**Heavy-duty SCARA robot: product brief**

**Who needs it and why**
- Builders of assembly lines order robots from our catalogue. They need a table-mounted four-axis SCARA to move battery packs, castings and full trays, which light SCARAs can't lift.

**Targets**
- Payload 50 kg, gripper included; reach 1000 mm; lift 210 mm.
- Swing at least ±120° at the shoulder and ±130° at the elbow; tool roll ±300°.
- Tool speed at least 5.5 m/s sideways at full reach, 700 mm/s in lift and 600°/s in roll.
- Loads with up to 2 kg m² of inertia about the roll axis.
- Repeats a position within ±0.06 mm in the plane.
- Raised tool end at least 330 mm above the table, to pass over conveyors.
- At most 1250 mm high and 70 kg.

**Safety**
- The load must not drop when power fails. After a stop, an operator must be able to lower it on purpose.

**Must fit**
- Table: four M12 bolts on a 200 mm square, with two 8 mm dowels 200 mm apart.
- Tools: split clamps up to 25 mm long, for a 25 mm shaft.
- Supply: 230 V single phase, 2.4 kW, through a separate controller.
- User lines from the foot to near the tool: one 15-pin and one 9-pin D-sub, one network line, and two 6 mm and two 8 mm air tubes. No line may hang in the work area.

**Environment**
- Dry indoor factory, IP20, shift work.

**Business**
- 400 a year. A middle-priced product: cost matters, but not before stiffness.
- We are a robot builder with a general machine shop. We can't cut precision gears or grind screws.
- Assembly is by hand, and tooling must pay for itself at this volume.

# The design

J1 is the shoulder, J2 the elbow, J3 the lift and J4 the roll.

**What 50 kg at one metre does**

- Weight: 50 × 9.81 = 490 N, so 490 N m of tilt at the shoulder before the arms are counted.
- Outward pull with both arm joints at 240°/s (4.19 rad/s): 50 × (4.19² × 0.55 + 8.38² × 0.45) = 2060 N. With the shoulder alone it is 50 × 4.19² × 1.0 = 880 N.
- Push when the shoulder speeds up: 360 N at the tool, or 360 N m at J1.

These forces bend the tool shaft and tilt the joint bearings, and they settle most of what follows.

**1. Lift at the wrist, not at the column**

A lifting column would carry both arms as well, about 43 kg by estimate: (50 + 43) × 9.81 = 912 N. At the wrist only the shaft and its guides move: (50 + 4.3) × 9.81 = 533 N. The links are 550 and 450 mm.

**2. Two guides beside the tool shaft**

One hollow ball screw spline, 25 mm outside and 18 inside, gives both lift and roll and fits the tools' clamps. Alone it is too soft. At full stroke its tip is 306 mm below the spline nut, and 880 N would bend it by 880 × 306³ / (3 × 206 000 × 14 000) = 2.9 mm.

So two chromed 20 mm shafts run 103 mm behind it, 214 mm apart, each in two heavy-duty ball bushings. A 12 mm tie plate joins their feet to a bearing on the main shaft. They carry side load only. How far the tip still bends with them has to be worked out. The bushings' ratings need hardened shafts, and the model has plain chromed C45: that must become induction-hardened bar.

**3. A shoulder reducer chosen for tilt**

With the arms, J1 carries an estimated 745 N m standing and 1100 N m when the lift brake catches a sinking load. A strain wave unit of 170 mm bears about half of a cycloidal unit's 1650 N m, so it would have only a tenth in hand standing. I take the cycloidal unit, 105:1.

The elbow carries less, so I take a lighter size 32 strain wave unit, 80:1, there. Its motor rides on the elbow axis: about 1.6 kg at 0.55 m adds 0.5 kg m², against 50 kg m² for the payload. A belt from the shoulder would save that 1% and add its stretch to the error at the tool.

**4. Torque and speed, axis by axis**

| Axis | Needs | Has |
|---|---|---|
| J1, 750 W | 360 N m for the payload's push, without the arms' own share | 535 N m peak |
| J2, 600 W | 50 × 4.19² × 0.55 × 0.45 = 217 N m to hold the payload with the elbow square and the shoulder at full speed, without the arm's own share | 300 N m peak |
| J3, 750 W | 533 N to hold | 1200 N rated |
| J4, 400 W | 2 kg m² to 660°/s | 55 N m peak: 11.5 × 2 / 55 = 0.42 s |

- J3 turns the screw nut through a 2.5:1 belt. The lead is 25 mm, so 770 mm/s needs 4620 rpm, and 4895 rpm when J4 also turns at full speed.
- J4 turns the spline nut through a 20:1 gearhead and a 2:1 belt, at 4400 rpm.
- Both motors stand between wrist and elbow, 197 and 113 mm from the elbow axis, which keeps their mass inboard.
- The J3 belt has 170 N in each span, so it pulls its motor shaft with 340 N of the 392 N allowed. The pulley's hub points away from the motor, to put that pull at the middle of the shaft.

**5. Holding and lowering the load**

J3 and J4 have spring brakes. Holding 533 N asks 533 × 0.025 / (2π × 2.5) = 0.85 N m of the 2.4 N m lift brake. A release button, sunk 3 mm below its guard's rim, works only while the controller enables it and has shorted the windings. The load then sinks slowly.

**6. Lines over the top**

Motors and the reducers' input parts fill the centres of both joints. Hollow joints would need hollow motors, or each motor set aside, with another stage of gears or belts. Instead, a cast bracket rises behind the inner arm and brings the harness onto the J1 axis. A 37 mm conduit arches from there to the J2 axis, with a swivel at each end, so the harness only twists.

**7. Castings where shape carries the load**

- Base, both arms, guide housing and conduit bracket are A356-T6 sand castings. Patterns suit 400 a year, and cores make the hollow sections.
- The inner arm is a box 150 × 90 mm with 7 mm walls. A drum from skin to skin at J1 and a bridge at J2 take the joints' tilt, so that it doesn't bend a bare skin. I estimate under 40 MPa standing and 90 MPa at peak lift, still to be tested.
- Steel rings, 3 mm thick, spread the load of the output screws over the casting.

**8. Stops just past the range**

J1 and J2 stop on M12 bolts and urethane 0.5° past ±132° and ±145°. The elbow can't go much further: a lug of the tie plate would meet the inner arm at 148.7°. The lift has padded stops 3 mm past each end.

**How the pieces are made**

- Sand cast, then milled: the five castings. They need draft from the parting line, and milled seats that stand clear of rough walls.
- Laser-cut, some bent: panels, lids, skirt, cable support and motor plates. Nose plate and tie plate are also milled.
- Turned: motor flanges, collars, stop tube, spacers, eccentrics, guide shafts and caps.
- Milled: top plate, bearing housing, urethane buffers.
- Moulded: cover in PC-ABS, three caps in ABS. Constant walls, draft, and gates on hidden or unobtrusive faces.
- Sawn from profile: heat sink and the two large pulleys.
- Bought: motors, reducers, gearhead, screw spline, bushings, belts, small pulleys, conduit, connectors.

**Order of assembly**

1. Hang the J1 motor under the top plate and lower both onto the base's dowels.
2. Fit the J1 reducer and tighten its ring screws while its motor turns slowly, then fit the stop bolts and their buffer.
3. Bolt on the inner arm from above.
4. Build the outer arm on the bench: J2 drive, guide housing, J4 drive with its belt, then the shaft unit, then the J3 drive hooked into its belt.
5. Fit tie plate and guides. Run the whole stroke before tightening, so that the shafts find their own line. Tension the belts with the eccentrics.
6. Set the outer arm on the inner arm and bolt it from below.
7. Fit the bracket, pull in the harness, then close cover and panels.

For service, pins through both links restore the encoder zeros of J1 and J2. The J1 reducer is greased through a plug in the arm.

**Check against the brief**

- Payload 50 kg: to be tested. Standing, it takes 533 N of the lift's 1200 and 745 N m of the shoulder bearing's 1650. The elbow bearing's tilt has yet to be checked against its maker's rating.
- Reach 1000 mm, lift 210 mm: met.
- Swing and roll: met, ±132°, ±145° and ±360°.
- Sideways speed: 4.19 × 1.0 + 4.19 × 0.45 = 6.1 m/s, met with the shaft up. **Missed** with 50 kg lowered: the controller slows the arm to 1230 N of side pull at half stroke and 880 N at full stroke. At 5.5 m/s it would be 2060 × (5.5 / 6.08)² = 1690 N, and a lower guide bushing would carry up to 1950 × 1690 / 880 = 3745 N, where it bears 2500. That asks for stiffer guides and stronger bushings before release, unless you need that speed only with the load raised. Two bushings of the next size, 25 × 40 × 58 mm, stand 116 mm high where a tower holds 90, so towers, nose plate, skirt and tie plate still have to be worked out round them. The model doesn't have these guides and bushings yet.
- Lift 770 mm/s, roll 660°/s: met by the ratios; to be tested under load.
- Roll inertia 2 kg m²: met on torque.
- Repeatability: to be tested.
- Raised tool end: met, 520 − 145 = 375 mm.
- Height: met, 821 + 275 + 18.5 = 1115 mm. Mass: met, 60 kg without cables.
- No drop, and lowering on purpose: to be tested with both belts whole, and **missed** if one breaks. The lift brake has 2.4 N m for the 0.85 asked, but it holds through the J3 belt, and the J4 brake keeps the shaft from spinning down through the J4 belt, so a break of either belt would drop the load. Before release the lift must have a brake that holds the load without the belts, closes when power or either belt fails, and opens for the release button only while both belts are whole. A spring clamp on the guide shafts could do it, in the 72 mm that the top stop leaves between tie plate and guide housing. Its size, what releases it and how it senses a broken belt still have to be worked out. The model doesn't have this brake yet.
- Table pattern: met, four 14 mm holes for M12 bolts on a 200 mm square and two 8 mm dowel holes 200 mm apart. Tool clamp: met, 31 mm of shaft is free.
- Supply: met only because the controller caps the draw at 2.4 kVA; the motors are rated for 2500 W together.
- User lines: met, all seven run inside base, bracket and conduit to a panel 168 mm from the tool shaft. IP20: to be tested.
- Middle price: not costed, nor is the tooling against 400 a year.
- Shift work: not shown. It needs a duty cycle, and from that the life of reducers, screw, bushings, belts and harness, the castings' fatigue and the motors' heat.

**Trade-offs I accept**

- The J1 and J2 stops are for slow overruns. With both joints at full speed the payload alone carries ½ × 50 × 6.08² = 924 J. The controller therefore limits each joint's speed toward an end of its range, by the load and the angle left. That it halts in time must be proved with 50 kg before release.
- At the lift's peak force J1 sees an estimated 1640 N m of its 1650; for a moment its bearings take twice that.
- By estimate, the elbow bearing needs lift ramps of 65 ms or more, so the controller must allow none shorter. That limit isn't in the model yet.
- A lower guide bushing carries an estimated 1950 N of its 2500 with the side pull at the shaft's tip, and more if the payload's centre hangs lower, so the user must enter that height with the load, for the controller to slow the arm for it too. So far it goes only by load and lift height.

design.py (build123d, millimetres) builds the pieces and their assembly, and ends with product, the parts list, where each made piece names the folder of its shop programs. Its other words: bodies: what moves as one, the first standing still; joins: how the copies of a body hold; joints: a tree, each at 0 in the pose drawn; stops: copies that meet at the end of a range; loops: pins that close a linkage; couples: gears, screws, belts and cables; cables: drawn only; order: each copy with the way it comes from, and how far; show: about six seconds of the product at work; stands: false if it is held, hung or bolted down; mounted: what a wall, door or bench holds; yearly: how many are made in a year; spec: the ratings, loads, sizes and flows of such a product; drives: what moves each axis; tools: tool points with their payload; unit: two parts of one bought reducer or screw. Part 1 of 4:

FILE: design.py
"""Four-axis SCARA robot: 1000 mm reach, 50 kg payload, 210 mm stroke, with two guide shafts beside its ball screw spline."""

import functools
import math
from types import SimpleNamespace as Sizes

from build123d import *


def polar(radius, angle):
    return radius * math.cos(math.radians(angle)), radius * math.sin(math.radians(angle))


def circle_of(pcd, count, start=0):
    return [polar(pcd / 2, start + 360 * k / count) for k in range(count)]


def both_sides(*points):
    return [(x, side * y) for x, y in points for side in (1, -1)]


def four(x, y):
    return both_sides((x, y), (-x, y))


def symmetric(*half):
    """The corners (x, y, radius) of an outline, from those of its +y half."""
    return [*half, *((x, -y, r) for x, y, r in reversed(half) if y)]


def box_corners(x0, x1, half_width, radius):
    return symmetric((x1, half_width, radius), (x0, half_width, radius))


def rectangle(u0, u1, v0, v1):
    return [(u1, v0, 0), (u1, v1, 0), (u0, v1, 0), (u0, v0, 0)]


def inset(corners, by):
    """An anticlockwise outline with every side moved inward."""
    moved = []
    for before, (x, y, r), after in zip(corners[-1:] + corners, corners, corners[1:] + corners):
        a, b = Vector(before[1] - y, x - before[0]).normalized(), Vector(y - after[1], after[0] - x).normalized()
        step = (a + b) * (by / (1 + a.dot(b)))
        moved.append((x + step.X, y + step.Y, max(r - math.copysign(1, a.cross(b).Z) * by, 1) if r else 0))
    return moved


def rise(run, angle):
    return run * math.tan(math.radians(angle))


# ---------------------------------------------------------------- Axes
INNER_LINK, OUTER_LINK, STROKE = 550, 450, 210
J1_RANGE, J4_RANGE = 132, 360
J2_RANGE = 145  # a guide shaft's lug on the tie plate reaches the inner arm at 148.7 degrees
OVERRUN = 3  # from each end of the stroke to its stop
INNER_Z, OUTER_Z = 416, 520  # undersides of the two arms

# ---------------------------------------------------------------- Threads, fits, stock
PITCH = {3: 0.5, 4: 0.7, 5: 0.8, 6: 1, 8: 1.25, 10: 1.5, 12: 1.75}
TAP_DRILL = {3: 2.5, 4: 3.3, 5: 4.2, 6: 5, 8: 6.8, 10: 8.5, 12: 10.2}
CLEAR = {3: 3.4, 4: 4.5, 5: 5.5, 6: 6.6, 8: 9}
COUNTERBORE = {4: (7.938, 4.5), 6: (11.113, 6.5)}  # 5/16 and 7/16 inch end mills
COUNTERSINK = {8: 18}
PLAY, FIT, LEAD_IN = 0.04, 0.02, 0.5  # taken off a spigot (H7/g6), and off a bought drive's ground one (H7/h6); chamfer of every seat
DOWEL_D, DOWEL_L, DOWEL_DEPTH, DOWEL_PLAY = 6, 16, 9, 0.02
ZERO_PINS, ZERO_PIN_D, ZERO_PIN_DEPTH = {"J1": (-66, 62), "J2": (-54, 56)}, 6, 10  # from each axis: a pin through both links sets the encoder's zero
CORD, GROOVE_W, GROOVE_DEPTH = 2, 2.65, 1.6  # O-rings and their grooves
PILOT_CORD, RECESS_W, RECESS_DEPTH = 1.5, 2, 1.2  # the O-ring round a motor's pilot and its recess
THIN, SHEET_T, PLATE_T = 1.21, 3.04, 6.35  # stock gauges; the middle one gives M3 a full diameter of thread
BEND_R = 3
STUD_D, STUD_L, INSERT_D, INSERT_L = 4, 10, 4, 5  # clinch studs for the earth leads, heat-set inserts
CAST_DRAFT, PARTED_DRAFT = 1.5, 1.2  # the castings lean from their parting lines, the conduit bracket by the second
SPOT_D, SPOT_DEPTH = 12.7, 2.5

# ---------------------------------------------------------------- Bought drives, to the usual sizes of their frames
FRAME_80 = Sizes(square=80, corner=106, flange=8, pilot=70, pcd=90, screw=6, shaft=19, reach=40, key=6, rotor=44, radial=392)
FRAME_60 = Sizes(square=60, corner=80, flange=7, pilot=50, pcd=70, screw=5, shaft=14, reach=30, key=5, rotor=30, radial=245)
MOTORS = {"J1": Sizes(frame=FRAME_80, body=75, brake=0), "J2": Sizes(frame=FRAME_60, body=84, brake=0),
          "J3": Sizes(frame=FRAME_80, body=75, brake=38), "J4": Sizes(frame=FRAME_60, body=62, brake=38)}
ENCODER_D, ENCODER_L, SOCKET_OUT, SOCKET_W = 50, 24, 12, 16
# J1 is a cycloidal unit, for its main bearings: it bears twice the tilt of a strain wave unit of this diameter
CYCLOID = Sizes(d=170, ring=31, neck=136, neck_h=60, output=118, height=66, outer_pcd=158, inner_pcd=106, screw=6, pilot=136, seals=(142, 92), ratio=105, tilt=1650, motor=FRAME_80)
PINION_D, PINION_TOP, PINION_HUB = 20, 58, 32
GEAR_32 = Sizes(d=142, ring=28, height=44, spline_d=110, spline_h=14, outer_pcd=132, inner_pcd=100, screw=5, cup=82, race=116, pilot=112, seals=(117, 87), ratio=80, motor=FRAME_60)
RING_SCREWS, OUTPUT_SCREWS, BRIM_T, OUTPUT_THREAD, HUB_WALL = 12, 16, 4, 13.5, 6
# Size 64 flange gearhead; its output face is to ISO 9409-1, on a 31.5 circle
GEARHEAD = Sizes(length=62.5, adapter=18, pilot=64, pilot_h=7, flange=86, flange_t=4, screws=circle_of(79, 8, 22.5), ratio=20,
                 output=40, reach=19.5, output_screws=circle_of(31.5, 8), thread=8, centring=20, centring_h=4)
# The pilots put a motor 0.05 off its reducer's axis at most, which the backlash of J1's input gear and the Oldham hub of J2's wave generator take up
# Motor flanges: they shut the reducers' grease in, so the motors' threads are blind
FLANGE_RIM, FLANGE_WEB, FLANGE_GAP, FLANGE_THREAD, MOTOR_THREAD = 8, 16, 1, 10, 10
MOTOR_BACK = FLANGE_WEB + FLANGE_GAP  # from a reducer's seat to its motor's face

# ---------------------------------------------------------------- Base: origin on J1, on the table
BASE_H, BASE_FRONT, BASE_REAR, BASE_HALF, BASE_CHAMFER = 359, -100, 142, 86, 44
BASE_WALL, BASE_REAR_WALL, BASE_FLOOR = 8, 10, 12
FOOT_FRONT, FOOT_HALF, FOOT_T, FOOT_R = -122, 112, 22, 15
FOOT_BOLTS, FOOT_HOLE = four(100, 100), 14  # four M12 socket screws on a 200 square hold it to the table
FOOT_SEAT, FOOT_SEAT_Z, FOOT_SEAT_CUTTER = 26, 20, 80  # a bare milled flat for each bolt's hard 24 washer; a side cutter comes in from the foot's edge
FOOT_SEATS = [(x, y + math.copysign(FOOT_SEAT_CUTTER - FOOT_SEAT, y) / 2) for x, y in FOOT_BOLTS]
FOOT_DOWELS, FOOT_DOWEL_D = both_sides((0, 100)), 8  # two 8 H7 table dowels
COLUMN = symmetric((BASE_REAR, BASE_HALF, 0), (BASE_FRONT + BASE_CHAMFER, BASE_HALF, 3), (BASE_FRONT, BASE_HALF - BASE_CHAMFER, 3))
# Column and foot as cast: their fronts lean from the parting at y = 0
FOOT_LEAN = rise(FOOT_HALF, 1)
CAST_FOOT = symmetric((BASE_REAR, FOOT_HALF, 0), (FOOT_FRONT + FOOT_LEAN, FOOT_HALF, FOOT_R), (FOOT_FRONT, 0, 0))
CAST_COLUMN = symmetric(*COLUMN[:3], (BASE_FRONT - rise(BASE_HALF - BASE_CHAMFER, 1), 0, 0))
TOP_SCREWS, TOP_THREAD, TOP_BOSS_R, TOP_BOSS_H = both_sides((124, 78), (47, 78), (-33, 78), (-92, 25)), 19, 9, 32
TOP_DOWELS = both_sides((82, 78))
MOUTH_D, MOUTH_DEPTH = 154, 10  # milled clear of the J1 motor flange's rim
SERVICE_WINDOW, DUCT_WINDOW = box_corners(38, 256, 54, 10), box_corners(308, BASE_H + 8, 25, 6)  # as (z, y)
TOP_T, BLOCK_FRONT, BLOCK_H, NOTCH_FLOOR, TOP_SPIGOT_H = 18, 88, 43, 9, 2
TOP_REAR = BASE_REAR - 1  # clear of the bracket's flange
TOP_PLATE = [(min(x, TOP_REAR), y, r) for x, y, r in COLUMN]
NOTCH_W = 14.287  # 9/16 inch end mill
J1_FLANGE = Sizes(rim=150, spigot=124, deck=TOP_T, pocket=110, screws=circle_of(138, 6), motor=FRAME_80)
# Hard stops: the head of a bolt runs into a cradle in a urethane buffer, which bears on its whole width
STOP_BOLT, STOP_HEAD, STOP_THREAD, STOP_MET = 12, 18, 28, 0.5  # the last is in degrees beyond the range
BUFFER_H, BUFFER_WALL, CRADLE_DEPTH = 12, 6, 4
J1_STOP_R, BUFFER_EYE, BUFFER_NOSE, BUFFER_BAR, BUFFER_ROOT, BUFFER_PINCH = 125, 26, 20, 12, 4, 0.4
J1_CRADLE = 180 - J1_RANGE - STOP_MET
J1_STOP_APART = 2 * math.degrees(math.asin((STOP_HEAD + BUFFER_WALL) / 2 / J1_STOP_R))  # from a cradle to the bolt behind it
J1_STOPS = both_sides(polar(J1_STOP_R, J1_CRADLE - J1_STOP_APART))
# Connector plate: origin in the middle of its lower edge, x across, y up
CONNECTOR_Z, CONNECTOR_H, CONNECTOR_HALF = 28, 238, 70
CONNECTOR_SCREWS = [(side * 63, y) for y in (12, 118, 224) for side in (1, -1)]
GLANDS = {"Power gland": Sizes(at=(24, 123), thread=25, flats=30, out=32, bore=11.8), "Signal gland": Sizes(at=(-24, 155), thread=20, flats=27, out=22, bore=8.8)}  # drawn closed on their cables
UNIONS = {6: Sizes(thread=12, flats=15, out=11), 8: Sizes(thread=14, flats=17, out=14)}
UNION_IN, LOCKNUT_T = 14, 4
PORTS = {"D-sub 15": Sizes(flange=(39.2, 12.6), body=(27.5, 10.7), face=(24.7, 7.9), out=6, span=33.3, depth=18),  # shells A and E to IEC 60807
         "D-sub 9": Sizes(flange=(30.8, 12.6), body=(19.3, 10.7), face=(16.3, 7.9), out=6, span=25, depth=18),
         "RJ45 coupler": Sizes(flange=(36, 20), body=(17, 16), face=(15, 14), out=3.5, span=28, depth=26)}
PORT_FLANGE_T, JACK_FLATS, JACK_H, JACK_THREAD = 1, 4.8, 4.8, 5  # jack posts hold the D-subs and take their plugs' screws
BASE_PORTS = {"D-sub 15": (24, 72), "D-sub 9": (-24, 72), "RJ45 coupler": (-24, 102)}  # across the plate
BASE_UNIONS = {6: [(side * 16, 44) for side in (1, -1)], 8: [(side * 38, 24) for side in (1, -1)]}
# Harness sockets inside the plate, of two series, so that neither takes the other's plugs
JUNCTIONS = {"Power socket": Sizes(at=(-25, 198), face=(44, 16)), "Signal socket": Sizes(at=(25, 198), face=(41, 12))}
JUNCTION_DEPTH, JUNCTION_SPAN = 30, 34
PLATE_EARTH, BASE_EARTH = (30, 160), (100, -62)  # the second is in the base's floor

# ---------------------------------------------------------------- Conduit bracket: origin on J1, level with the base's top; corners as (x, z, radius)
BRACKET_HALF, BRACKET_WALL, BRACKET_EDGE, BRACKET_TOP, BRACKET_BACK, LID_SINK = 32, 5, 7, 302, 186, 2
BRACKET = [(BASE_REAR - 10, -62, 0), (181, -4, 12), (BRACKET_BACK + LID_SINK, 27, 30), (BRACKET_BACK + LID_SINK, 209, 34), (20, 312, 0), (-26, 312, 0), (-26, 254, 14), (-7, 235, 14),
           (14, 231, 30), (138, 169, 22), (138, 47, 0), (BASE_REAR - 10, 47, 0)]
FLARE_HALF, FLARE_Z, FLARE_R = 37, (22, 57), 40  # the neck widens toward its flange
BLISTER, BLISTER_HALF = [(126, 244, 0), (66, 289, 20), (44, 293, 0), (44, 280, 0), (110, 240, 0)], 18  # on the upper slope
BRACKET_FLANGE, BRACKET_FLANGE_T = box_corners(-58, 21, 54, 8), 9  # as (z, y)
BRACKET_SCREWS, BRACKET_MOUTH, BRACKET_STEP = both_sides((-49, 45), (-12, 45)), box_corners(-38, 13, 24, 6), 47  # as (z, y)
CROWN, CROWN_T, CROWN_THREAD, LIP_H, LIP_R = box_corners(-32, 42, 37, 18), 11, 36, 15, 4
HATCH, HATCH_LID, HATCH_SCREWS = box_corners(44, 160, 17, 8), box_corners(26, 178, 24, 6), [(33, 0), (171, 0)]  # as (z, y)
ANCHOR, ANCHORS_ALONG = (12, 10, 5), (8, 23)  # two screws in the lower bend
HATCH_SEAT = (HATCH_LID[1][0] - 9, HATCH_LID[0][0] + 4)  # below the lid it runs out into the bend, without a step
# Conduit and its swivel fittings
CONDUIT_D, CONDUIT_BORE, CONDUIT_RIB, CONDUIT_PITCH, CONDUIT_ARC_Z = 37, 31, 1, 7, 821
FITTING_D, FITTING_NECK, FITTING_H, FITTING_SEAT, FITTING_THREAD_L = 56, 50, 55, 26, 11

# ---------------------------------------------------------------- Inner arm: origin on J1, on its underside
INNER_H, INNER_HALF, INNER_FRONT, INNER_REAR, INNER_EDGE = 90, 75, -631, 83, 4
INNER_WALL, INNER_BOSS_T, INNER_RIBS, INNER_RIB_T, INNER_RIB_H = 7, 15, (-210, -345), 5, 12
J1_SEAT = BASE_H + TOP_T + CYCLOID.height - INNER_Z
NECK_ROOM_D, NECK_ROOM_H = CYCLOID.neck + 2, J1_SEAT - CYCLOID.height + CYCLOID.neck_h + 2  # clear of the J1 reducer's case
J1_ACCESS, J2_ACCESS = 134, 112
HUB_WINDOW_W, HUB_WINDOW_R, ROOT_BLEND = 60, 16, 3  # the J1 hub's wall rises to the top skin, and the core passes it through two windows
BRIDGE_L, BRIDGE_HAUNCH = 80, 10  # a bridge ties the J2 boss to both side walls
LOAD_RING_HALF = 5.5  # from the output screws' circle to the rim of the steel ring under their heads
HUB_PLUG = 10  # J1's reducer is greased through it
J1_ARM_STOP, J1_SPARE_STOPS = (-J1_STOP_R, 0), both_sides(polar(J1_STOP_R, 155))  # a bolt in a spare hole takes 25 degrees off that side
J2_STOP = (117, 47.5)  # from J2
J2_STOPS = both_sides((J2_STOP[0] - INNER_LINK, J2_STOP[1]))
STOP_BOSS_R = 14
END_SCREWS, END_THREAD, END_BOSS_L = four(64, 35), 10, 20
END_CAP, END_CAP_H, CAP_WALL = box_corners(-74, 74, INNER_H / 2, 5), 7, 2.5
CAP_GATE_W, CAP_GATE_H = 5, 1.5  # each cap is gated on a small upright land outside its wall, clear of its seat
JOINT_CAP, JOINT_CAP_H, JOINT_CAP_SCREWS = box_corners(-80, 80, 71, 14), 6, four(70, 52)
END_CAP_GATE, JOINT_CAP_GATE = Location((0, -END_CAP[0][1]), -90), Location((JOINT_CAP[0][0], 0))  # toward the floor, and toward the bracket
ELBOW_LID_D, ELBOW_LID_SINK, ELBOW_LID_SCREWS = 138, 4, circle_of(126, 4, 45)

# ---------------------------------------------------------------- Outer arm: origin on J2, on its underside
FRAME_H, FRAME_HALF, FRAME_LEAN, FRAME_WALL, FRAME_FLOOR = 84, 84, 2.5, 6, 8
FRAME = symmetric((FRAME_HALF, FRAME_HALF, 68), (-OUTER_LINK + 15, FRAME_HALF, 30), (-OUTER_LINK - 61, 33, 22))
J2_SEAT, DECK_T, RING_THREAD = 21, 20, 13.5
DECK = symmetric((100, 100, 0), (-58, 100, 0), (-58, 62, 10), (-79, 30, 30))
J2_FLANGE = Sizes(rim=120, spigot=96, deck=DECK_T, pocket=84, screws=circle_of(108, 4, 45), motor=FRAME_60)
ELBOW_SEAT = OUTER_Z + J2_SEAT - GEAR_32.height - INNER_Z
KEEL, KEEL_H = box_corners(-146, -76, 12, 4), 11
KEEL_BUFFER = box_corners(KEEL[1][0] - 3, KEEL[0][0] + 3, KEEL[0][1] + BUFFER_WALL + CRADLE_DEPTH, 6)  # a urethane band round the keel meets the stop bolts
KEEL_CRADLES = both_sides(polar(math.hypot(*J2_STOP), math.degrees(math.atan2(J2_STOP[1], J2_STOP[0])) + J2_RANGE + STOP_MET))
SINK_FRONT, SINK_WEDGE, SINK_REAR, SINK_HALF, SINK_BASE, FINS, FIN_PITCH, FIN_GAP = -250, -222, -150, 50, 3, 7, 7.5, 4.5
SINK_SCREWS = both_sides((SINK_WEDGE + 4, 42), (SINK_REAR - 6, 42))
NOSE_T, NOSE_HOLE, NOSE_FLOAT = 12, 82, 0.5  # the nose plate floats on its screws until the shaft has centred it
NOSE_Z = FRAME_H - NOSE_T
NOSE_SCREWS, NOSE_DOWELS, NOSE_THREAD = both_sides((0, 63), (115, 63)), both_sides((22, 66)), 15  # from J4
NOSE_WINDOW, NOSE_PADS = box_corners(60, 118, 42, 12), [(-9, 30, 56), (107, 123, 55)]
SUPPORT_Z, SUPPORT_SCREWS, PAD_THREAD = 62, [(-42, -67), (2, -67)], 12
# Belt drives, AT5
TOOTH_PITCH, NUT_TEETH, PITCH_LINE = 5, 60, 0.6
TOOTH_FLOOR, TOOTH_DEPTH, FLANK_ANGLE, TOOTH_TIP_R = 2.55, 1.2, 25, 0.4  # the AT5 groove of low play: the belt's 2.5 tooth seats on its floor
BELTS = {"J3": Sizes(length=720, width=16, teeth=24, z=44, span=253.4, web=0), "J4": Sizes(length=900, width=25, teeth=30, z=12, span=336.7, web=10)}
BELT_ROOM, PULLEY_RECESS, PULLEY_WEB, PULLEY_CUP, PULLEY_BORE, PULLEY_CHEEK = 1, 2.5, 6, 80, 28, 1.5
TIP_R = {teeth: TOOTH_PITCH * teeth / (2 * math.pi) - PITCH_LINE for teeth in (NUT_TEETH, *(belt.teeth for belt in BELTS.values()))}
NUT_PULLEY_R, PULLEY_W = TIP_R[NUT_TEETH], {axis: belt.width + 2 * BELT_ROOM for axis, belt in BELTS.items()}
RIM_D, RIM_SEAT, STAKE_OVER, STAKE_H = 100, 86, 1, 0.6  # the nut pulleys' flanges, and the lips that are rolled over them
PULLEY_ROOM_D, PULLEY_ROOM_Z = 104, 7  # milled in the nose, clear of the flanges
PULLEY_SINK, END_WASHER = 6.5, (22, 6.6, 2)  # the J4 drive pulley's screws are sunk; the J3 one rests on a washer at its shaft's end
PULLEY_HUB_D, PULLEY_HUB_L = 32, 10  # the J3 drive pulley's hub points away from the motor, so that the belt pulls at the middle of the shaft
PLATE_SLOTS, SLOT_TRAVEL, PLATE_EAR = four(12, 58), 6, (22, 48, 66)
PLATE_SHOULDER = {"J3": (40, 40), "J4": (46, 20)}
# Two eccentrics bear on the front edges of each plate's ears, and push it back; they are drawn at half throw
ECCENTRIC_D, ECCENTRIC_H, ECCENTRIC_FLATS, ECCENTRIC_HEX_H, ECCENTRIC_THROW, ECCENTRIC_THREAD = 19, 7, 19.05, 6, 3, 14
ECCENTRICS = both_sides((-PLATE_EAR[0] - ECCENTRIC_D / 2, PLATE_SLOTS[0][1]))
LAND_H, MOTOR_LAND, LAND_AHEAD, SUPPORT_LAND = 2, (62, 15), 11, (13, 10)  # milled lands that stand clear of the walls
MOTOR_X = {axis: belt.span - OUTER_LINK for axis, belt in BELTS.items()}
PLATE_Z = {"J3": BELTS["J3"].z - PULLEY_CHEEK - PULLEY_HUB_L + FRAME_80.reach - PLATE_T, "J4": BELTS["J4"].z + PULLEY_W["J4"] + PULLEY_CHEEK + GEARHEAD.reach - PLATE_T}

# ---------------------------------------------------------------- Cover: origin on J2, on the frame's rim
COVER_H, COVER_WALL, COVER_RIDGE, COVER_SLOPE = 174, 3, -130, 19
COVER_BLEND = 2  # in the corners between its walls, which would crack if sharp
# The gate is on the hidden face of the rim; a pocket in the frame's rim under it takes what is left of it
COVER_GATE, GATE_POCKET_D, GATE_POCKET_DEPTH, GATE_ROOM = (-180, -78), 19.05, 1, 0.7
GATE_POCKET = (COVER_GATE[0], COVER_GATE[1] - GATE_ROOM + GATE_POCKET_D / 2)
# Hood and nose: outline on the rim, outline at a height, radius of the shoulder, drop of the roof
HOOD = Sizes(foot=symmetric((77, 78, 62), (-374, 78, 24)), head=symmetric((66, 70, 56), (-366, 70, 24)), head_z=180, edge=12, drop=0)
DOME = Sizes(foot=symmetric((-335, 74, 0), (-503, 45, 50)), head=symmetric((-335, 57.5, 0), (-477, 33, 38)), head_z=112, edge=30, drop=1.5)
TURRET_R, TURRET_H, TURRET_ROOT, TURRET_LEAN, TURRET_BLEND = 25.5, 93, 32, 5, 6
FLUTES, FLUTE_R = both_sides((35, 69.5), (-391, 60)) + [(72, 0)], 5.5  # they widen upward
NOSE_LUG, NOSE_LUG_R = (-509, 0), 5
COVER_SCREWS = [*FLUTES, NOSE_LUG]
PLATFORM_AT, PLATFORM_SLOPE, PLATFORM = (-282, 0, 129), 13, box_corners(-62, 90, 49, 8)
ROOF_SCREWS, LAMP_AT, LAMP_D, LAMP_H, LAMP_THREAD = both_sides((-69, 30), (37, 28)), (-51, 0), 26, 39, 16
# User panel: origin in its middle, x up the slope
PANEL, PANEL_WINDOW, PANEL_SCREWS = box_corners(-58, 58, 45, 5), box_corners(-49, 45, 39.5, 9), four(53.5, 36)
PANEL_PORTS = {"D-sub 15": (-41, 18), "D-sub 9": (-41, -21), "RJ45 coupler": (-18, 18)}
PANEL_UNIONS, BUTTON_AT, BUTTON_D = {8: both_sides((8, 16)), 6: both_sides((33, 16))}, (-18, -21), 12
GUARD_D, GUARD_BORE, GUARD_H, BUTTON_SINK = 18, 14, 6, 3  # the button lies under the rim of a collar, where only a fingertip reaches it
PANEL_EARTH, PANEL_BOSS_R, PANEL_BOSS_H = (20, -31), 4.5, 7
# Cable support and board
SUPPORT_H, SUPPORT_LEG, SUPPORT_TOE, SUPPORT_REACH = 183, -45, -73.5, 38
SUPPORT_TOP_X, SUPPORT_FOOT_X, SUPPORT_WAIST = (-77, 45), (-52, 12), (20, 75)
BOARD, BOARD_T, BOARD_HOLES, BOARD_AT, STANDOFF_L, STANDOFF_D = (84, 62), 1.6, four(37, 26), (-16, 120), 8, 4.2
SUPPORT_EARTHS, CLAMP_AT, CLAMP_BORE, CLAMP_W = [(-52, 43), (51, 43)], (BOARD_AT[0], 47), 30, 4.8  # on the leg, from the board's middle

# ---------------------------------------------------------------- Shaft unit and guides: origin on J4, level with the outer arm's underside
SHAFT_D, SHAFT_BORE, SHAFT_TIP, SHAFT_L, LEAD, STARTS, GROOVED_FROM = 25, 18, -145, 528, 25, 2, 94
SPLINE_NUT = Sizes(d=62, flange=78, flange_t=7, pcd=70, screw=4, below=11, barrel=42, bottom=-49, top=22)  # above its barrel
SCREW_NUT = Sizes(d=72, flange=92, flange_t=8, pcd=81, screw=5, below=27, barrel=52, bottom=-34, top=31)
NUT_NOSE, NUT_SCREWS, NUT_THREAD = 52, circle_of(43, 6), 8
GUIDES, GUIDE_D, GUIDE_L, GUIDE_THREAD = both_sides((103, 107)), 19.97, 396, 16
GUIDE_SOCKET_D, GUIDE_SOCKET = 20, 3
TIE_SOCKET_D, TIE_COUNTERBORE = 20.5, (15, 4.6)  # the guides' feet are tightened where the bushings lead them
GUIDE_CAP_D, GUIDE_CAP_H = 40, 8
BUSH_D, BUSH_L, BUSH_Z = 32, 45, -10  # two heavy-duty bushings to ISO 10285 stand on a lip in each tower
TOWER_R, GUIDE_PASS = 20, 23
BUSH_PLAY = 0.3  # from the towers and the upper bushings to the nose plate
TOWER_H = NOSE_Z - BUSH_PLAY
TOWER_BORE_L = TOWER_H - BUSH_Z
BUSH_RECESS = (BUSH_D + 2, BUSH_Z + 2 * BUSH_L + BUSH_PLAY - NOSE_Z)  # the nose plate caps the upper bushings
SKIRT = symmetric((132, 86, 0), (144, 130.5, BEND_R + THIN), (74, 130.5, BEND_R + THIN), (-67, 33, BEND_R + THIN))
HOUSING_T, HOUSING_STEP, SKIRT_GAP = 12, 1.5, 0.1
HOUSING = inset(SKIRT, THIN + SKIRT_GAP)
NOSE_PLATE = inset(HOUSING, NOSE_FLOAT)
HOUSING_SEAT = symmetric((126, 77, 10), (6, 77, 10), (-57, 34, 10))  # it bears all round each screw
SKIRT_SCREW_Z, SKIRT_THREAD, SKIRT_HOLE = -6, 7.5, 4
SKIRT_BREAK = 0.3  # the blank's cut edges are brushed down before it is bent
TIE_Z, TIE_T, TIE_SCREWS = -99, 12, four(23, 23)
TIE = symmetric((117, 121, 14), (76, 121, 14), (-42, 28, 10))
TIE_BEARING, BEARING_SINK, BEARING_LIP = Sizes(d=47, w=12, inner=32), 4, 41  # 6005
CUP, CUP_H = box_corners(-30, 30, 30, 5), 16
COLLAR_D, COLLAR_H, COLLAR_SLIT, COLLAR_SCREW_R, COLLAR_SEAT = 42, 14, 1.5, 16.5, 4
COLLAR_BORE, COLLAR_POCKET = SHAFT_D + 0.02, COUNTERBORE[4][0]
SPACER_D, SPACER_BORE, SPACER_L, PAD_D, PAD_T = 30, SHAFT_D + 0.1, 9, 38, 4
BEARING_Z = TIE_Z + TIE_T - BEARING_SINK
COLLAR_Z = [BEARING_Z - SPACER_L - COLLAR_H, BEARING_Z + TIE_BEARING.w + SPACER_L, SHAFT_TIP + SHAFT_L - COLLAR_H]
TOP_PITCH, TOP_THREAD_L = 1.5, 17  # the top collar is screwed on the shaft's end, and its clamp locks it
# The stop tube stands still on the screw nut's ring and bridges the nut; the lift's buffer sits in its top
LIFT_BUFFER, BUFFER_SINK, BUFFER_GRIP = (40, 28, 12), 3, 0.4
STOP_TUBE_D, STOP_TUBE_WALL, STOP_TUBE_ROOM = 44, 4, (NUT_NOSE + 2, SCREW_NUT.top - SCREW_NUT.flange_t + 2)
STOP_TUBE_H = COLLAR_Z[2] - PAD_T - STROKE - OVERRUN - LIFT_BUFFER[2] + BUFFER_SINK - FRAME_H - SCREW_NUT.flange_t
BOARD_SOCKETS = {"signal": (0, 21), "J4 encoder": (30, 10), "J3 encoder": (30, -2), "J2 encoder": (30, -14), "J4 brake": (12, -22), "J3 brake": (0, -22), "button": (-12, -22), "lamp": (-30, 8)}

# ---------------------------------------------------------------- Where the links and units stand
FLIP = Rot(180, 0, 0)
BASE_TOP, INNER, OUTER = Pos(0, 0, BASE_H), Pos(0, 0, INNER_Z), Pos(-INNER_LINK, 0, OUTER_Z)
ELBOW, NOSE, COVER = INNER * Pos(-INNER_LINK, 0, 0), OUTER * Pos(-OUTER_LINK, 0, 0), OUTER * Pos(0, 0, FRAME_H)
REAR_FACE = Plane((BASE_REAR, 0, CONNECTOR_Z), x_dir=(0, 1, 0), z_dir=(1, 0, 0)).location
ARM_ENDS = [Plane((x, 0, INNER_H / 2), x_dir=(0, 1, 0), z_dir=(way, 0, 0)).location for x, way in ((INNER_REAR, 1), (INNER_FRONT, -1))]
HATCH_FACE = Plane((BRACKET_BACK, 0, 0), x_dir=(0, 0, 1), z_dir=(1, 0, 0)).location
ANCHOR_FACE = Pos(BRACKET[1][0], 0, BRACKET[1][1]) * Rot(0, 90 + math.degrees(math.atan2(BRACKET[2][0] - BRACKET[1][0], BRACKET[2][1] - BRACKET[1][1])), 0)
ANCHOR_PLACES = [ANCHOR_FACE * Pos(-along, 0, 0) for along in ANCHORS_ALONG]
PLATFORM_FACE = Pos(PLATFORM_AT) * Rot(0, -PLATFORM_SLOPE, 0)
LEG_FACE = Plane((BOARD_AT[0], SUPPORT_LEG, BOARD_AT[1]), x_dir=(-1, 0, 0), z_dir=(0, 1, 0)).location
SUPPORT, PANEL_PLACE = OUTER * Pos(0, 0, SUPPORT_Z), COVER * PLATFORM_FACE
SUPPORT_TOP, BOARD_PLACE = SUPPORT * Pos(0, 0, SUPPORT_H), SUPPORT * LEG_FACE * Pos(0, 0, STANDOFF_L)
GEAR_PLACE = {"J1": BASE_TOP * Pos(0, 0, TOP_T) * Rot(0, 0, 90), "J2": OUTER * Pos(0, 0, J2_SEAT) * FLIP}
FLANGE_PLACE = {"J1": BASE_TOP, "J2": OUTER * Pos(0, 0, J2_SEAT + DECK_T) * FLIP}
PLATE_PLACE = {axis: OUTER * Pos(MOTOR_X[axis], 0, PLATE_Z[axis]) for axis in BELTS}
GEARHEAD_PLACE = PLATE_PLACE["J4"] * Pos(0, 0, PLATE_T) * FLIP
MOTOR_PLACE = {**{axis: place * Pos(0, 0, -MOTOR_BACK) for axis, place in GEAR_PLACE.items()},
               "J3": PLATE_PLACE["J3"] * Pos(0, 0, PLATE_T) * FLIP, "J4": GEARHEAD_PLACE * Pos(0, 0, -GEARHEAD.length)}
DRIVE_PULLEY_PLACE = {axis: OUTER * Pos(MOTOR_X[axis], 0, belt.z) for axis, belt in BELTS.items()}
SCREW_NUT_PLACE, FITTING_PLACES = NOSE * Pos(0, 0, FRAME_H), [BASE_TOP * Pos(0, 0, BRACKET_TOP), SUPPORT_TOP]
COLLAR_PLACES = [NOSE * Pos(0, 0, z) for z in COLLAR_Z]
# Earth points: z runs along the stud from the sheet's far face, x along the ring terminal
EARTH_STUDS = [REAR_FACE * Pos(*PLATE_EARTH, SHEET_T) * FLIP * Rot(0, 0, 180), *(SUPPORT * LEG_FACE * Location(point, -90) for point in SUPPORT_EARTHS),
               PANEL_PLACE * Pos(*PANEL_EARTH, SHEET_T) * FLIP * Rot(0, 0, 180)]
EARTH_SEATS = [*(stud * Pos(0, 0, SHEET_T) for stud in EARTH_STUDS), Location((*BASE_EARTH, BASE_FLOOR), 180)]
COLLAR_SCREW = Pos(COLLAR_SCREW_R, COLLAR_SEAT, COLLAR_H / 2) * Rot(-90, 0, 0)

UP, DOWN = (Align.CENTER, Align.CENTER, Align.MIN), (Align.CENTER, Align.CENTER, Align.MAX)


# ================================================================ Sketches and holes
def outline(corners, plane=Plane.XY):
    """A polygon with the radius given at each corner."""
    with BuildSketch(plane) as sketch:
        Polygon(*(corner[:2] for corner in corners), align=None)
        for x, y, *radius in corners:
            if radius and radius[0]:
                fillet(sketch.vertices().sort_by_distance((x, y, 0))[0], radius[0])
    return sketch.sketch


def level(z):
    return Plane.XY.offset(z)


def facing_x(x):
    """The plane across the arm whose sketch coordinates are (z, y)."""
    return Plane((x, 0, 0), x_dir=(0, 0, 1), z_dir=(-1, 0, 0))


def at(points, z=0, under=False):
    """Places on a face that looks up, or down."""
    return [Location((x, y, z), (180 * under, 0, 0)) for x, y in points]


def turned(profile, mode=Mode.ADD):
    """Revolves (radius, z) about the z axis."""
    revolve(outline(profile, Plane.XZ), Axis.Z, mode=mode)


def drill_depth(size, thread):
    return thread + 3 * PITCH[size]


def blind(d, depth):
    """A drilled hole with its point, at the current places."""
    Cylinder(d / 2, depth, align=DOWN, mode=Mode.SUBTRACT)
    with Locations((0, 0, -depth)):
        Cone(0, d / 2, rise(d / 2, 31), align=DOWN, mode=Mode.SUBTRACT)


def tapped(size, thread):
    """A blind tapped hole at the current places."""
    Cylinder(size / 2, thread, align=DOWN, mode=Mode.SUBTRACT)
    blind(TAP_DRILL[size], drill_depth(size, thread))


def bored(d, depth, lead_in=0):
    """A flat-bottomed bore at the current places."""
    Cylinder(d / 2, depth, align=DOWN, mode=Mode.SUBTRACT)
    if lead_in:
        Cone(d / 2 - lead_in, d / 2 + lead_in, 2 * lead_in, align=DOWN, mode=Mode.SUBTRACT)


def tapered(corners, z0, z1, draft=CAST_DRAFT, mode=Mode.ADD):
    """A prism whose outline is given at z1 and grows toward z0."""
    loft([outline(inset(corners, -rise(abs(z1 - z0), draft)), level(z0)), outline(corners, level(z1))], ruled=True, mode=mode)


def hexagon(flats, z, height, mode=Mode.ADD):
    with BuildSketch(level(z)) as sketch:
        RegularPolygon(flats / 2, 6, major_radius=False)
    extrude(sketch.sketch, height, mode=mode)


def ring_holes(gear):
    return circle_of(gear.outer_pcd, RING_SCREWS, 15)


def output_holes(gear):
    return circle_of(gear.inner_pcd, OUTPUT_SCREWS)


def motor_holes(frame):
    return circle_of(frame.pcd, 4, 45)


def nut_holes(nut):
    return circle_of(nut.pcd, 6, 30)


# ================================================================ Base
def base_outside(stock=0):
    """Column and foot, parted at y = 0; the stock lies on the top and the underside."""
    with BuildPart() as body:
        extrude(outline(CAST_FOOT, level(-stock)), 2 * FOOT_T + stock)
        section = [(-FOOT_HALF, -stock), (FOOT_HALF, -stock), (FOOT_HALF, FOOT_T - FOOT_LEAN / 4), (0, FOOT_T + 3 * FOOT_LEAN / 4), (-FOOT_HALF, FOOT_T - FOOT_LEAN / 4)]
        extrude(outline(section, Plane.YZ), BASE_REAR, both=True, mode=Mode.INTERSECT)
        extrude(outline(CAST_COLUMN), BASE_H + stock)
        root = body.edges().filter_by(lambda e: abs(e.center().Z - FOOT_T) < 2 and abs(e.center().Y) < BASE_HALF + 1 and BASE_FRONT - 2 < e.center().X < BASE_REAR - 1)
        fillet(root.filter_by(lambda e: abs(e.center().Y) > 1), 3)
    return body.part


def base_core(past=1):
    """The room in the base, with its three openings."""
    inner = [(min(x, BASE_REAR - BASE_REAR_WALL), y, 8) for x, y, _ in inset(COLUMN, BASE_WALL)]
    with BuildPart() as core:
        extrude(outline(inner, level(BASE_FLOOR)), BASE_H + past - BASE_FLOOR)
        fillet(core.edges().group_by(Axis.Z)[0], 5)
        with Locations(at(TOP_SCREWS + TOP_DOWELS, BASE_H - TOP_BOSS_H)):
            Cylinder(TOP_BOSS_R, TOP_BOSS_H + past, align=UP, mode=Mode.SUBTRACT)
            Cone(2, TOP_BOSS_R, TOP_BOSS_H, align=DOWN, mode=Mode.SUBTRACT)
        for window in (SERVICE_WINDOW, DUCT_WINDOW):
            extrude(outline(window, facing_x(BASE_REAR + past)), BASE_REAR_WALL + past)
    return core.part


def bracket_screws(z0, out):
    return [Pos(BASE_REAR + out, y, z0 + z) * Rot(0, 90, 0) for z, y in BRACKET_SCREWS]


def make_base():
    with BuildPart() as base:
        add(base_outside())
        add(base_core(), mode=Mode.SUBTRACT)
        with Locations(at(TOP_SCREWS, BASE_H)):
            tapped(8, TOP_THREAD)
        with Locations(at(TOP_DOWELS, BASE_H)):
            blind(DOWEL_D, DOWEL_DEPTH + 2)
        with Locations(at([(0, 0)], BASE_H)):
            bored(MOUTH_D, MOUTH_DEPTH)
        with Locations(at(FOOT_BOLTS, under=True)):
            bored(FOOT_HOLE, FOOT_T + 2)
        with Locations(at(FOOT_SEATS, FOOT_SEAT_Z)):
            Cylinder(FOOT_SEAT_CUTTER / 2, FOOT_T, align=UP, mode=Mode.SUBTRACT)
        with Locations(at(FOOT_DOWELS, under=True)):
            bored(FOOT_DOWEL_D, FOOT_T + 2)
        with Locations(at([BASE_EARTH], under=True)):
            bored(4, BASE_FLOOR + 1)
        with Locations([REAR_FACE * place for place in at(CONNECTOR_SCREWS)]):
            bored(4, BASE_REAR_WALL + 1)
        with Locations(bracket_screws(BASE_H, 0)):
            bored(6, BASE_REAR_WALL + 1)
    return base.part


def notch_angle(x, y):
    """The way in which a screw's notch opens to the top plate's edge."""
    return 180 if x < BASE_FRONT + NOTCH_W else math.copysign(90, y)


def make_top_plate():
    with BuildPart() as plate:
        extrude(outline(TOP_PLATE), TOP_T)
        extrude(outline(box_corners(BLOCK_FRONT, TOP_REAR, BASE_HALF, 0)), BLOCK_H)
        Cylinder((CYCLOID.pilot - PLAY) / 2, TOP_T + TOP_SPIGOT_H, align=UP)
        chamfer(plate.edges().filter_by(GeomType.CIRCLE).sort_by(Axis.Z)[-1], LEAD_IN)
        with Locations(at([(0, 0)], under=True)):
            bored(J1_FLANGE.spigot, BLOCK_H, LEAD_IN)
        with BuildSketch(level(NOTCH_FLOOR)):
            for x, y in TOP_SCREWS:
                with Locations(Location((x, y), notch_angle(x, y))):
                    SlotCenterPoint((NOTCH_W, 0), (0, 0), NOTCH_W)
        extrude(amount=BLOCK_H, mode=Mode.SUBTRACT)
        with Locations(TOP_SCREWS):
            Hole(CLEAR[8] / 2)
        with Locations(ring_holes(CYCLOID)):
            Hole(CYCLOID.screw / 2)
        with Locations(at(J1_FLANGE.screws, under=True)):
            tapped(5, FLANGE_THREAD)
        with Locations(at(J1_STOPS, BLOCK_H)):
            tapped(STOP_BOLT, STOP_THREAD)
        with Locations(at(TOP_DOWELS, under=True)):
            blind(DOWEL_D + DOWEL_PLAY, DOWEL_DEPTH)
        with Locations(at([ZERO_PINS["J1"]], TOP_T)):
            blind(ZERO_PIN_D, ZERO_PIN_DEPTH)
    return plate.part


def make_stop_buffer():
    """An eye round each of the base's stop bolts, with a cradle ahead of it; the bar between them keeps both from turning."""
    reach = STOP_HEAD + BUFFER_WALL
    with BuildPart() as buffer:
        with BuildSketch() as section:
            with Locations((J1_STOPS[0][0], 0)):
                Rectangle(BUFFER_BAR, 2 * J1_STOPS[0][1])
            for bolt, side in zip(J1_STOPS, (1, -1)):
                with Locations(Location(bolt, side * (90 + J1_CRADLE - J1_STOP_APART / 2))):
                    Circle(BUFFER_EYE / 2)
                    RectangleRounded(reach - STOP_HEAD / 2 + CRADLE_DEPTH, BUFFER_NOSE, 1, align=(Align.MIN, Align.CENTER))
                    Circle((STOP_HEAD - BUFFER_PINCH) / 2, mode=Mode.SUBTRACT)
                    with Locations((reach, 0)):
                        Circle(STOP_HEAD / 2, mode=Mode.SUBTRACT)
            fillet(section.vertices().filter_by(lambda v: math.isclose(math.dist((v.X, abs(v.Y)), J1_STOPS[0]), BUFFER_EYE / 2, abs_tol=0.01)), BUFFER_ROOT)
        extrude(amount=BUFFER_H)
    return buffer.part


def flange_groove(flange):
    """Where the O-ring's groove begins on the spigot."""
    return flange.deck - MOTOR_BACK + 4


def motor_seat(flange):
    """From the pocket's mouth to the motor's pilot, by the O-ring's recess."""
    pocket, pilot, floor = flange.pocket / 2, flange.motor.pilot / 2, flange.deck - MOTOR_BACK
    recess = floor + RECESS_DEPTH
    return [(pocket + LEAD_IN, -FLANGE_RIM), (pocket, LEAD_IN - FLANGE_RIM), (pocket, floor), (pilot + RECESS_W, floor), (pilot + RECESS_W, recess), (pilot + 0.3, recess), (pilot, recess + 0.3)]


def make_motor_flange(flange):
    """A cup that hangs its motor in the deck's bore; z = 0 is the face of its rim that seats."""
    rim, spigot, pilot = flange.rim / 2, (flange.spigot - PLAY) / 2, flange.motor.pilot / 2
    end, floor, groove = flange.deck - FLANGE_GAP, flange.deck - MOTOR_BACK, flange_groove(flange)
    with BuildPart() as cup:
        turned([(rim - LEAD_IN, -FLANGE_RIM), (rim, LEAD_IN - FLANGE_RIM), (rim, 0), (spigot, 0),
                (spigot, groove), (spigot - GROOVE_DEPTH, groove), (spigot - GROOVE_DEPTH, groove + GROOVE_W), (spigot, groove + GROOVE_W),
                (spigot, end - LEAD_IN), (spigot - LEAD_IN, end), (pilot, end), *reversed(motor_seat(flange))])
        with Locations(flange.screws):
            Hole(CLEAR[5] / 2)
        with Locations(at(motor_holes(flange.motor), floor, under=True)):
            tapped(flange.motor.screw, MOTOR_THREAD)
    return cup.part


def port_screws(ports, turn=0, kind=""):
    return [(x + dx, y + dy) for name, (x, y) in ports.items() if kind in name for dx, dy in circle_of(PORTS[name].span, 2, turn)]


def junction_screws():
    return [(socket.at[0] + dx, socket.at[1]) for socket in JUNCTIONS.values() for dx, _ in circle_of(JUNCTION_SPAN, 2)]


def port_holes(ports, unions, turn=0):
    """Cuts the user ports into the current sketch."""
    for name, place in ports.items():
        with Locations(place):
            RectangleRounded(PORTS[name].body[0] + 0.4, PORTS[name].body[1] + 0.4, 1, rotation=turn, mode=Mode.SUBTRACT)
    for tube, places in unions.items():
        with Locations(places):
            Circle(UNIONS[tube].thread / 2 + 0.2, mode=Mode.SUBTRACT)


def connector_blank():
    with BuildSketch() as blank:
        RectangleRounded(2 * CONNECTOR_HALF, CONNECTOR_H, 5, align=(Align.CENTER, Align.MIN))
        port_holes(BASE_PORTS, BASE_UNIONS)
        for gland in GLANDS.values():
            with Locations(gland.at):
                Circle(gland.thread / 2 + 0.2, mode=Mode.SUBTRACT)
        with Locations(CONNECTOR_SCREWS):
            Circle(CLEAR[4] / 2, mode=Mode.SUBTRACT)
        with Locations(junction_screws()):
            Circle(CLEAR[3] / 2, mode=Mode.SUBTRACT)
    return blank.sketch


def make_connector_plate():
    with BuildPart() as plate:
        extrude(connector_blank(), SHEET_T)
        with Locations(port_screws(BASE_PORTS)):
            Hole(3 / 2)
        with Locations(PLATE_EARTH):
            Hole(STUD_D / 2)
    return plate.part


def make_ring(outer, bore, height):
    with BuildPart() as ring:
        Cylinder(outer / 2, height, align=UP)
        Hole(bore / 2)
    return ring.part


# ================================================================ Conduit bracket
def parted(corners, half, mode=Mode.ADD):
    """A body, or a recess, drawn as (x, z) on its parting plane y = 0, with draft to both sides."""
    ends = inset(corners, rise(half, -PARTED_DRAFT if mode == Mode.SUBTRACT else PARTED_DRAFT))
    loft([outline(ends, Plane.XZ.offset(-half)), outline(corners, Plane.XZ), outline(ends, Plane.XZ.offset(half))], ruled=True, mode=mode)


def bracket_neck(wall=0):
    with BuildPart() as neck:
        parted(inset(BRACKET, wall), FLARE_HALF + 1)
        half = [(FLARE_HALF - wall, -BRACKET_TOP, 0), (FLARE_HALF - wall, FLARE_Z[0], FLARE_R), (BRACKET_HALF - wall, FLARE_Z[1], FLARE_R), (BRACKET_HALF - wall, 2 * BRACKET_TOP, 0)]
        extrude(outline(half + [(-y, z, r) for y, z, r in reversed(half)], Plane.YZ), BRACKET_TOP, both=True, mode=Mode.INTERSECT)
        sides = neck.faces().filter_by(lambda face: abs(face.normal_at().Y) > 0.9)
        rim = sides.edges().filter_by(lambda edge: sum(edge in face.edges() for face in sides) == 1)
        fillet(rim.filter_by(lambda e: e.center().Z < BRACKET_TOP + 2 and (e.center().X > BASE_REAR + 3 + wall or e.center().Z > 60)), max(BRACKET_EDGE - wall, 3))
    return neck.part

def bracket_outside(stock=0):
    """Neck, flange and crown; the stock lies on the flange's face and on the crown."""
    back = BASE_REAR + BRACKET_FLANGE_T
    (z1, flange_half, _), (z0, _, _) = BRACKET_FLANGE[:2]
    (x1, crown_half, _), (x0, _, _) = CROWN[:2]
    with BuildPart() as flange:
        extrude(outline(BRACKET_FLANGE, facing_x(back + 1)), BRACKET_FLANGE_T + 1 + 2 * stock)
        parted(rectangle(BASE_REAR - stock - 1.2, back, z0 + 0.1, z1 - 0.1), flange_half + 1, Mode.INTERSECT)
    with BuildPart() as crown:
        extrude(outline(CROWN, level(BRACKET_TOP - LIP_H)), LIP_H + 2 * stock)
        fillet(crown.edges().group_by(Axis.Z)[0], LIP_R)
        parted(rectangle(x0 + 0.1, x1 - 0.1, BRACKET_TOP - LIP_H + 0.1, BRACKET_TOP + stock + 1), crown_half + 1, Mode.INTERSECT)
    with BuildPart() as blister:
        parted(BLISTER, BLISTER_HALF)
    with BuildPart() as body:
        add(bracket_neck())
        add(blister.part)
        parted(rectangle(0, BASE_REAR + 1, 2 * z0, BRACKET_STEP), flange_half, Mode.SUBTRACT)
        split(bisect_by=level(BRACKET_TOP - 1), keep=Keep.BOTTOM)
        add([flange.part, crown.part])
    return body.part


def bracket_core(past=1, mouth=CROWN_THREAD):
    room = bracket_neck(BRACKET_WALL)
    with BuildPart() as way_in:  # its floor follows the lower wall, which keeps its thickness down to the flange
        extrude(outline(BRACKET_MOUTH, facing_x(BASE_REAR + BRACKET_FLANGE_T)), BRACKET_FLANGE_T + past)
        add(room, mode=Mode.INTERSECT)
    with BuildPart() as core:
        add(room)
        with Locations((BASE_REAR + 1 + BRACKET_WALL, 0, BRACKET_STEP + BRACKET_WALL)):
            Box(50, 100, 150, align=(Align.MAX, Align.CENTER, Align.MAX), mode=Mode.SUBTRACT)
        split(bisect_by=level(BRACKET_TOP - CROWN_T), keep=Keep.BOTTOM)
        with Locations((0, 0, BRACKET_TOP - CROWN_T - 1)):
            Cylinder(mouth / 2, CROWN_T + 1 + past, align=UP)
        add(way_in.part)
        extrude(outline(HATCH, facing_x(BRACKET_BACK + LID_SINK + past)), BRACKET_WALL + 1 + past)
    return core.part


def make_conduit_bracket():
    with BuildPart() as bracket:
        add(bracket_outside())
        add(bracket_core(), mode=Mode.SUBTRACT)
        extrude(outline(box_corners(*HATCH_SEAT, FLARE_HALF, 0), facing_x(BRACKET_BACK)), -3, mode=Mode.SUBTRACT)
        with Locations(bracket_screws(0, BRACKET_FLANGE_T)):
            bored(CLEAR[6], BRACKET_FLANGE_T)
            bored(SPOT_D, SPOT_DEPTH)
        with Locations([HATCH_FACE * place for place in at(HATCH_SCREWS)]):
            bored(3, BRACKET_WALL + 1)
        with Locations(ANCHOR_PLACES):
            bored(CLEAR[4], BRACKET_WALL + 1)
    return bracket.part


def lid_blank(shape, screws, size):
    with BuildSketch() as blank:
        add(shape)
        with Locations(screws):
            Circle(CLEAR[size] / 2, mode=Mode.SUBTRACT)
    return blank.sketch


def make_bracket_lid():
    with BuildPart() as lid:
        extrude(lid_blank(outline(HATCH_LID), HATCH_SCREWS, 3), THIN)
    return lid.part


# ================================================================ Inner arm
def arm_section(wall, x):
    half, lean = INNER_HALF - wall, rise(INNER_H / 2 - wall, CAST_DRAFT)
    side = [(half - lean, wall, INNER_EDGE), (half, INNER_H / 2, 0), (half - lean, INNER_H - wall, INNER_EDGE)]
    return outline(side + [(-y, z, r) for y, z, r in reversed(side)], Plane.YZ.offset(x))


def shoulder_hub():
    """A drum from skin to skin, drafted inside and out, with the J1 seat as its floor."""
    bore, floor, roof = NECK_ROOM_D / 2, J1_SEAT + INNER_BOSS_T, INNER_H - INNER_WALL
    foot, head, mouth, cove = bore + 10, bore + 8, bore + 1, bore - J1_ACCESS / 2 - LEAD_IN
    with BuildPart() as hub:
        turned([(0, 0), (foot, 0), (head, roof, ROOT_BLEND), (head + 2 * ROOT_BLEND, roof), (head, INNER_H), (mouth, INNER_H), (bore, floor, cove), (0, floor)])
        extrude(outline(box_corners(floor, roof, HUB_WINDOW_W / 2, HUB_WINDOW_R), facing_x(0)), 2 * foot, both=True, mode=Mode.SUBTRACT)
    return hub.part


def elbow_bridge():
    """As deep as the J2 boss, with a haunch down each side wall; x = 0 is J2."""
    under, roof = ELBOW_SEAT - INNER_BOSS_T + 1, INNER_H - INNER_WALL
    half = [(BRIDGE_L / 2, under - BRIDGE_HAUNCH, 0), (BRIDGE_L / 2, roof, ROOT_BLEND), (BRIDGE_L, roof, 0), (BRIDGE_L, INNER_H, 0)]
    with BuildPart() as bridge:
        extrude(outline(half + [(-x, z, r) for x, z, r in reversed(half)], Plane.XZ), INNER_HALF, both=True)
        extrude(outline(box_corners(0, under, INNER_HALF - INNER_WALL, BRIDGE_HAUNCH), facing_x(0)), BRIDGE_L, both=True, mode=Mode.SUBTRACT)
    return bridge.part


def inner_arm_core(past=1):
    """The room in the inner arm: open at both ends, less its bosses and ribs."""
    with BuildPart() as core:
        ends = [INNER_FRONT - past - 4, *(x + side * INNER_RIB_T / 2 for x in sorted(INNER_RIBS) for side in (-1, 1)), INNER_REAR + past + 4]
        for x0, x1 in zip(ends[::2], ends[1::2]):
            extrude(arm_section(INNER_WALL, x0), x1 - x0)
        fillet(core.faces().filter_by(Axis.X).edges(), 2.5)
        with BuildSketch(*(Plane.YZ.offset(x).shift_origin((x, 0, INNER_H / 2)) for x in INNER_RIBS)):
            RectangleRounded(2 * (INNER_HALF - INNER_WALL - INNER_RIB_H), INNER_H - 2 * (INNER_WALL + INNER_RIB_H), 12)
        extrude(amount=INNER_RIB_T / 2, both=True)
        add(shoulder_hub(), mode=Mode.SUBTRACT)
        with Locations((-INNER_LINK, 0, INNER_H)):
            Cone(GEAR_32.spline_d / 2 + 6, GEAR_32.spline_d / 2 + 9, INNER_H - ELBOW_SEAT + INNER_BOSS_T - 1, align=DOWN, mode=Mode.SUBTRACT)
        with Locations((-INNER_LINK, 0, 0)):
            add(elbow_bridge(), mode=Mode.SUBTRACT)
            Cone(ELBOW_LID_D / 2 + 9, ELBOW_LID_D / 2 + 5, ELBOW_LID_SINK + INNER_WALL + 2, align=UP, mode=Mode.SUBTRACT)
        with Locations(at([J1_ARM_STOP], under=True)):
            Cone(STOP_BOSS_R - 3, STOP_BOSS_R + 1, STOP_THREAD - 1, align=DOWN, mode=Mode.SUBTRACT)
        for stops, face, inward in ((J1_SPARE_STOPS, 0, 1), (J2_STOPS, INNER_H, -1)):
            for x, y in stops:
                y0, y1 = sorted((y - math.copysign(STOP_BOSS_R, y), math.copysign(INNER_HALF + STOP_BOSS_R, y)))
                boss = [(u, v, STOP_BOSS_R - 2) for u, v, _ in rectangle(x - STOP_BOSS_R, x + STOP_BOSS_R, y0, y1)]
                tapered(boss, face, face + inward * (STOP_THREAD - 1), mode=Mode.SUBTRACT)
        with BuildSketch(*(Plane(end * Pos(0, 0, past)) for end in ARM_ENDS)):
            with Locations([(x + math.copysign(3, x), y + math.copysign(3, y)) for x, y in END_SCREWS]):
                RectangleRounded(17, 17, 5.5)
        extrude(amount=-END_BOSS_L - past, mode=Mode.SUBTRACT)
    return core.part


def inner_arm_pads(stock=0):
    """The round pads that the output screws bear on."""
    with BuildPart() as pads:
        with Locations((0, 0, J1_SEAT)):
            Cylinder(J1_ACCESS / 2 - LEAD_IN, INNER_BOSS_T + stock, align=UP)
        with Locations((-INNER_LINK, 0, ELBOW_SEAT)):
            Cylinder(J2_ACCESS / 2 - LEAD_IN, INNER_BOSS_T + stock, align=DOWN)
    return pads.part


def make_inner_arm():
    with BuildPart() as arm:
        extrude(arm_section(0, INNER_FRONT), INNER_REAR - INNER_FRONT)
        add(inner_arm_core(), mode=Mode.SUBTRACT)
        add(inner_arm_pads())
        with Locations(at([(0, 0)], under=True)):
            bored(NECK_ROOM_D, NECK_ROOM_H)
            bored(HUB_PLUG, J1_SEAT + INNER_BOSS_T)
        with Locations(at([(0, 0)], NECK_ROOM_H, under=True)):
            bored(CYCLOID.output, J1_SEAT - NECK_ROOM_H, LEAD_IN)
        with Locations(at([ZERO_PINS["J1"]], under=True)):
            bored(ZERO_PIN_D, INNER_WALL + 1)
        with Locations(at([ZERO_PINS["J1"]], INNER_H)):
            bored(TAP_DRILL[STOP_BOLT], INNER_WALL + 1)
        with Locations(at([(0, 0)], INNER_H)):
            bored(J1_ACCESS, INNER_H - J1_SEAT - INNER_BOSS_T)
        with Locations(at(output_holes(CYCLOID), under=True)):
            bored(CLEAR[CYCLOID.screw], J1_SEAT + INNER_BOSS_T)
        with Locations(at(JOINT_CAP_SCREWS, INNER_H)):
            bored(4, INNER_WALL + 1)
        with Locations((-INNER_LINK, 0, 0)):
            with Locations(at([(0, 0)], INNER_H)):
                bored(GEAR_32.spline_d, INNER_H - ELBOW_SEAT, LEAD_IN)
            with Locations(at([(0, 0)], under=True)):
                bored(ELBOW_LID_D, ELBOW_LID_SINK)
                bored(J2_ACCESS, ELBOW_SEAT - INNER_BOSS_T)
            with Locations(at(output_holes(GEAR_32), INNER_H)):
                bored(CLEAR[GEAR_32.screw], INNER_H - ELBOW_SEAT + INNER_BOSS_T)
            with Locations(at(ELBOW_LID_SCREWS, under=True)):
                bored(4, 2 * INNER_WALL + 1)
            with Locations(at([ZERO_PINS["J2"]], INNER_H)):
                bored(ZERO_PIN_D, INNER_WALL + 1)
        with Locations(*at([J1_ARM_STOP, *J1_SPARE_STOPS], under=True), *at(J2_STOPS, INNER_H)):
            bored(STOP_BOLT, STOP_THREAD)
        with Locations([end * place for end in ARM_ENDS for place in at(END_SCREWS)]):
            tapped(4, END_THREAD)
    return arm.part


def load_ring_blank(gear):
    with BuildSketch() as blank:
        Circle(gear.inner_pcd / 2 + LOAD_RING_HALF)
        Circle(gear.inner_pcd / 2 - 2 * LOAD_RING_HALF, mode=Mode.SUBTRACT)
    return blank.sketch


def make_load_ring(gear):
    """Spreads the output screws' preload over the casting."""
    with BuildPart() as ring:
        extrude(load_ring_blank(gear), SHEET_T)
        with Locations(output_holes(gear)):
            Hole(CLEAR[gear.screw] / 2)
    return ring.part


def cap_body(corners, height, wall=0):
    with BuildPart() as body:
        loft([outline(inset(corners, wall)), outline(inset(corners, wall + rise(height, 5)), level(height - wall))], ruled=True)
        fillet(body.edges().group_by(Axis.Z)[-1], 3.5 - wall)
    return body.part


def cap_skin(corners, height, gate):
    with BuildPart() as skin:
        add(cap_body(corners, height))
        with Locations(gate):
            Box(CAP_WALL / 2, CAP_GATE_W, CAP_GATE_H, align=(Align.MAX, Align.CENTER, Align.MIN))
    return skin.part


def make_cap(corners, height, screws, gate):
    """A shallow moulded tray, rim down, with a boss round each screw."""
    with BuildPart() as cap:
        add(cap_skin(corners, height, gate))
        add(cap_body(corners, height, CAP_WALL), mode=Mode.SUBTRACT)
        with Locations(screws):
            Cone(3.8, 4, height - 1, align=UP)
            Cone(CLEAR[4] / 2 + 0.15, CLEAR[4] / 2, height, align=UP, mode=Mode.SUBTRACT)
    return cap.part


def make_end_cap():
    return make_cap(END_CAP, END_CAP_H, END_SCREWS, END_CAP_GATE)
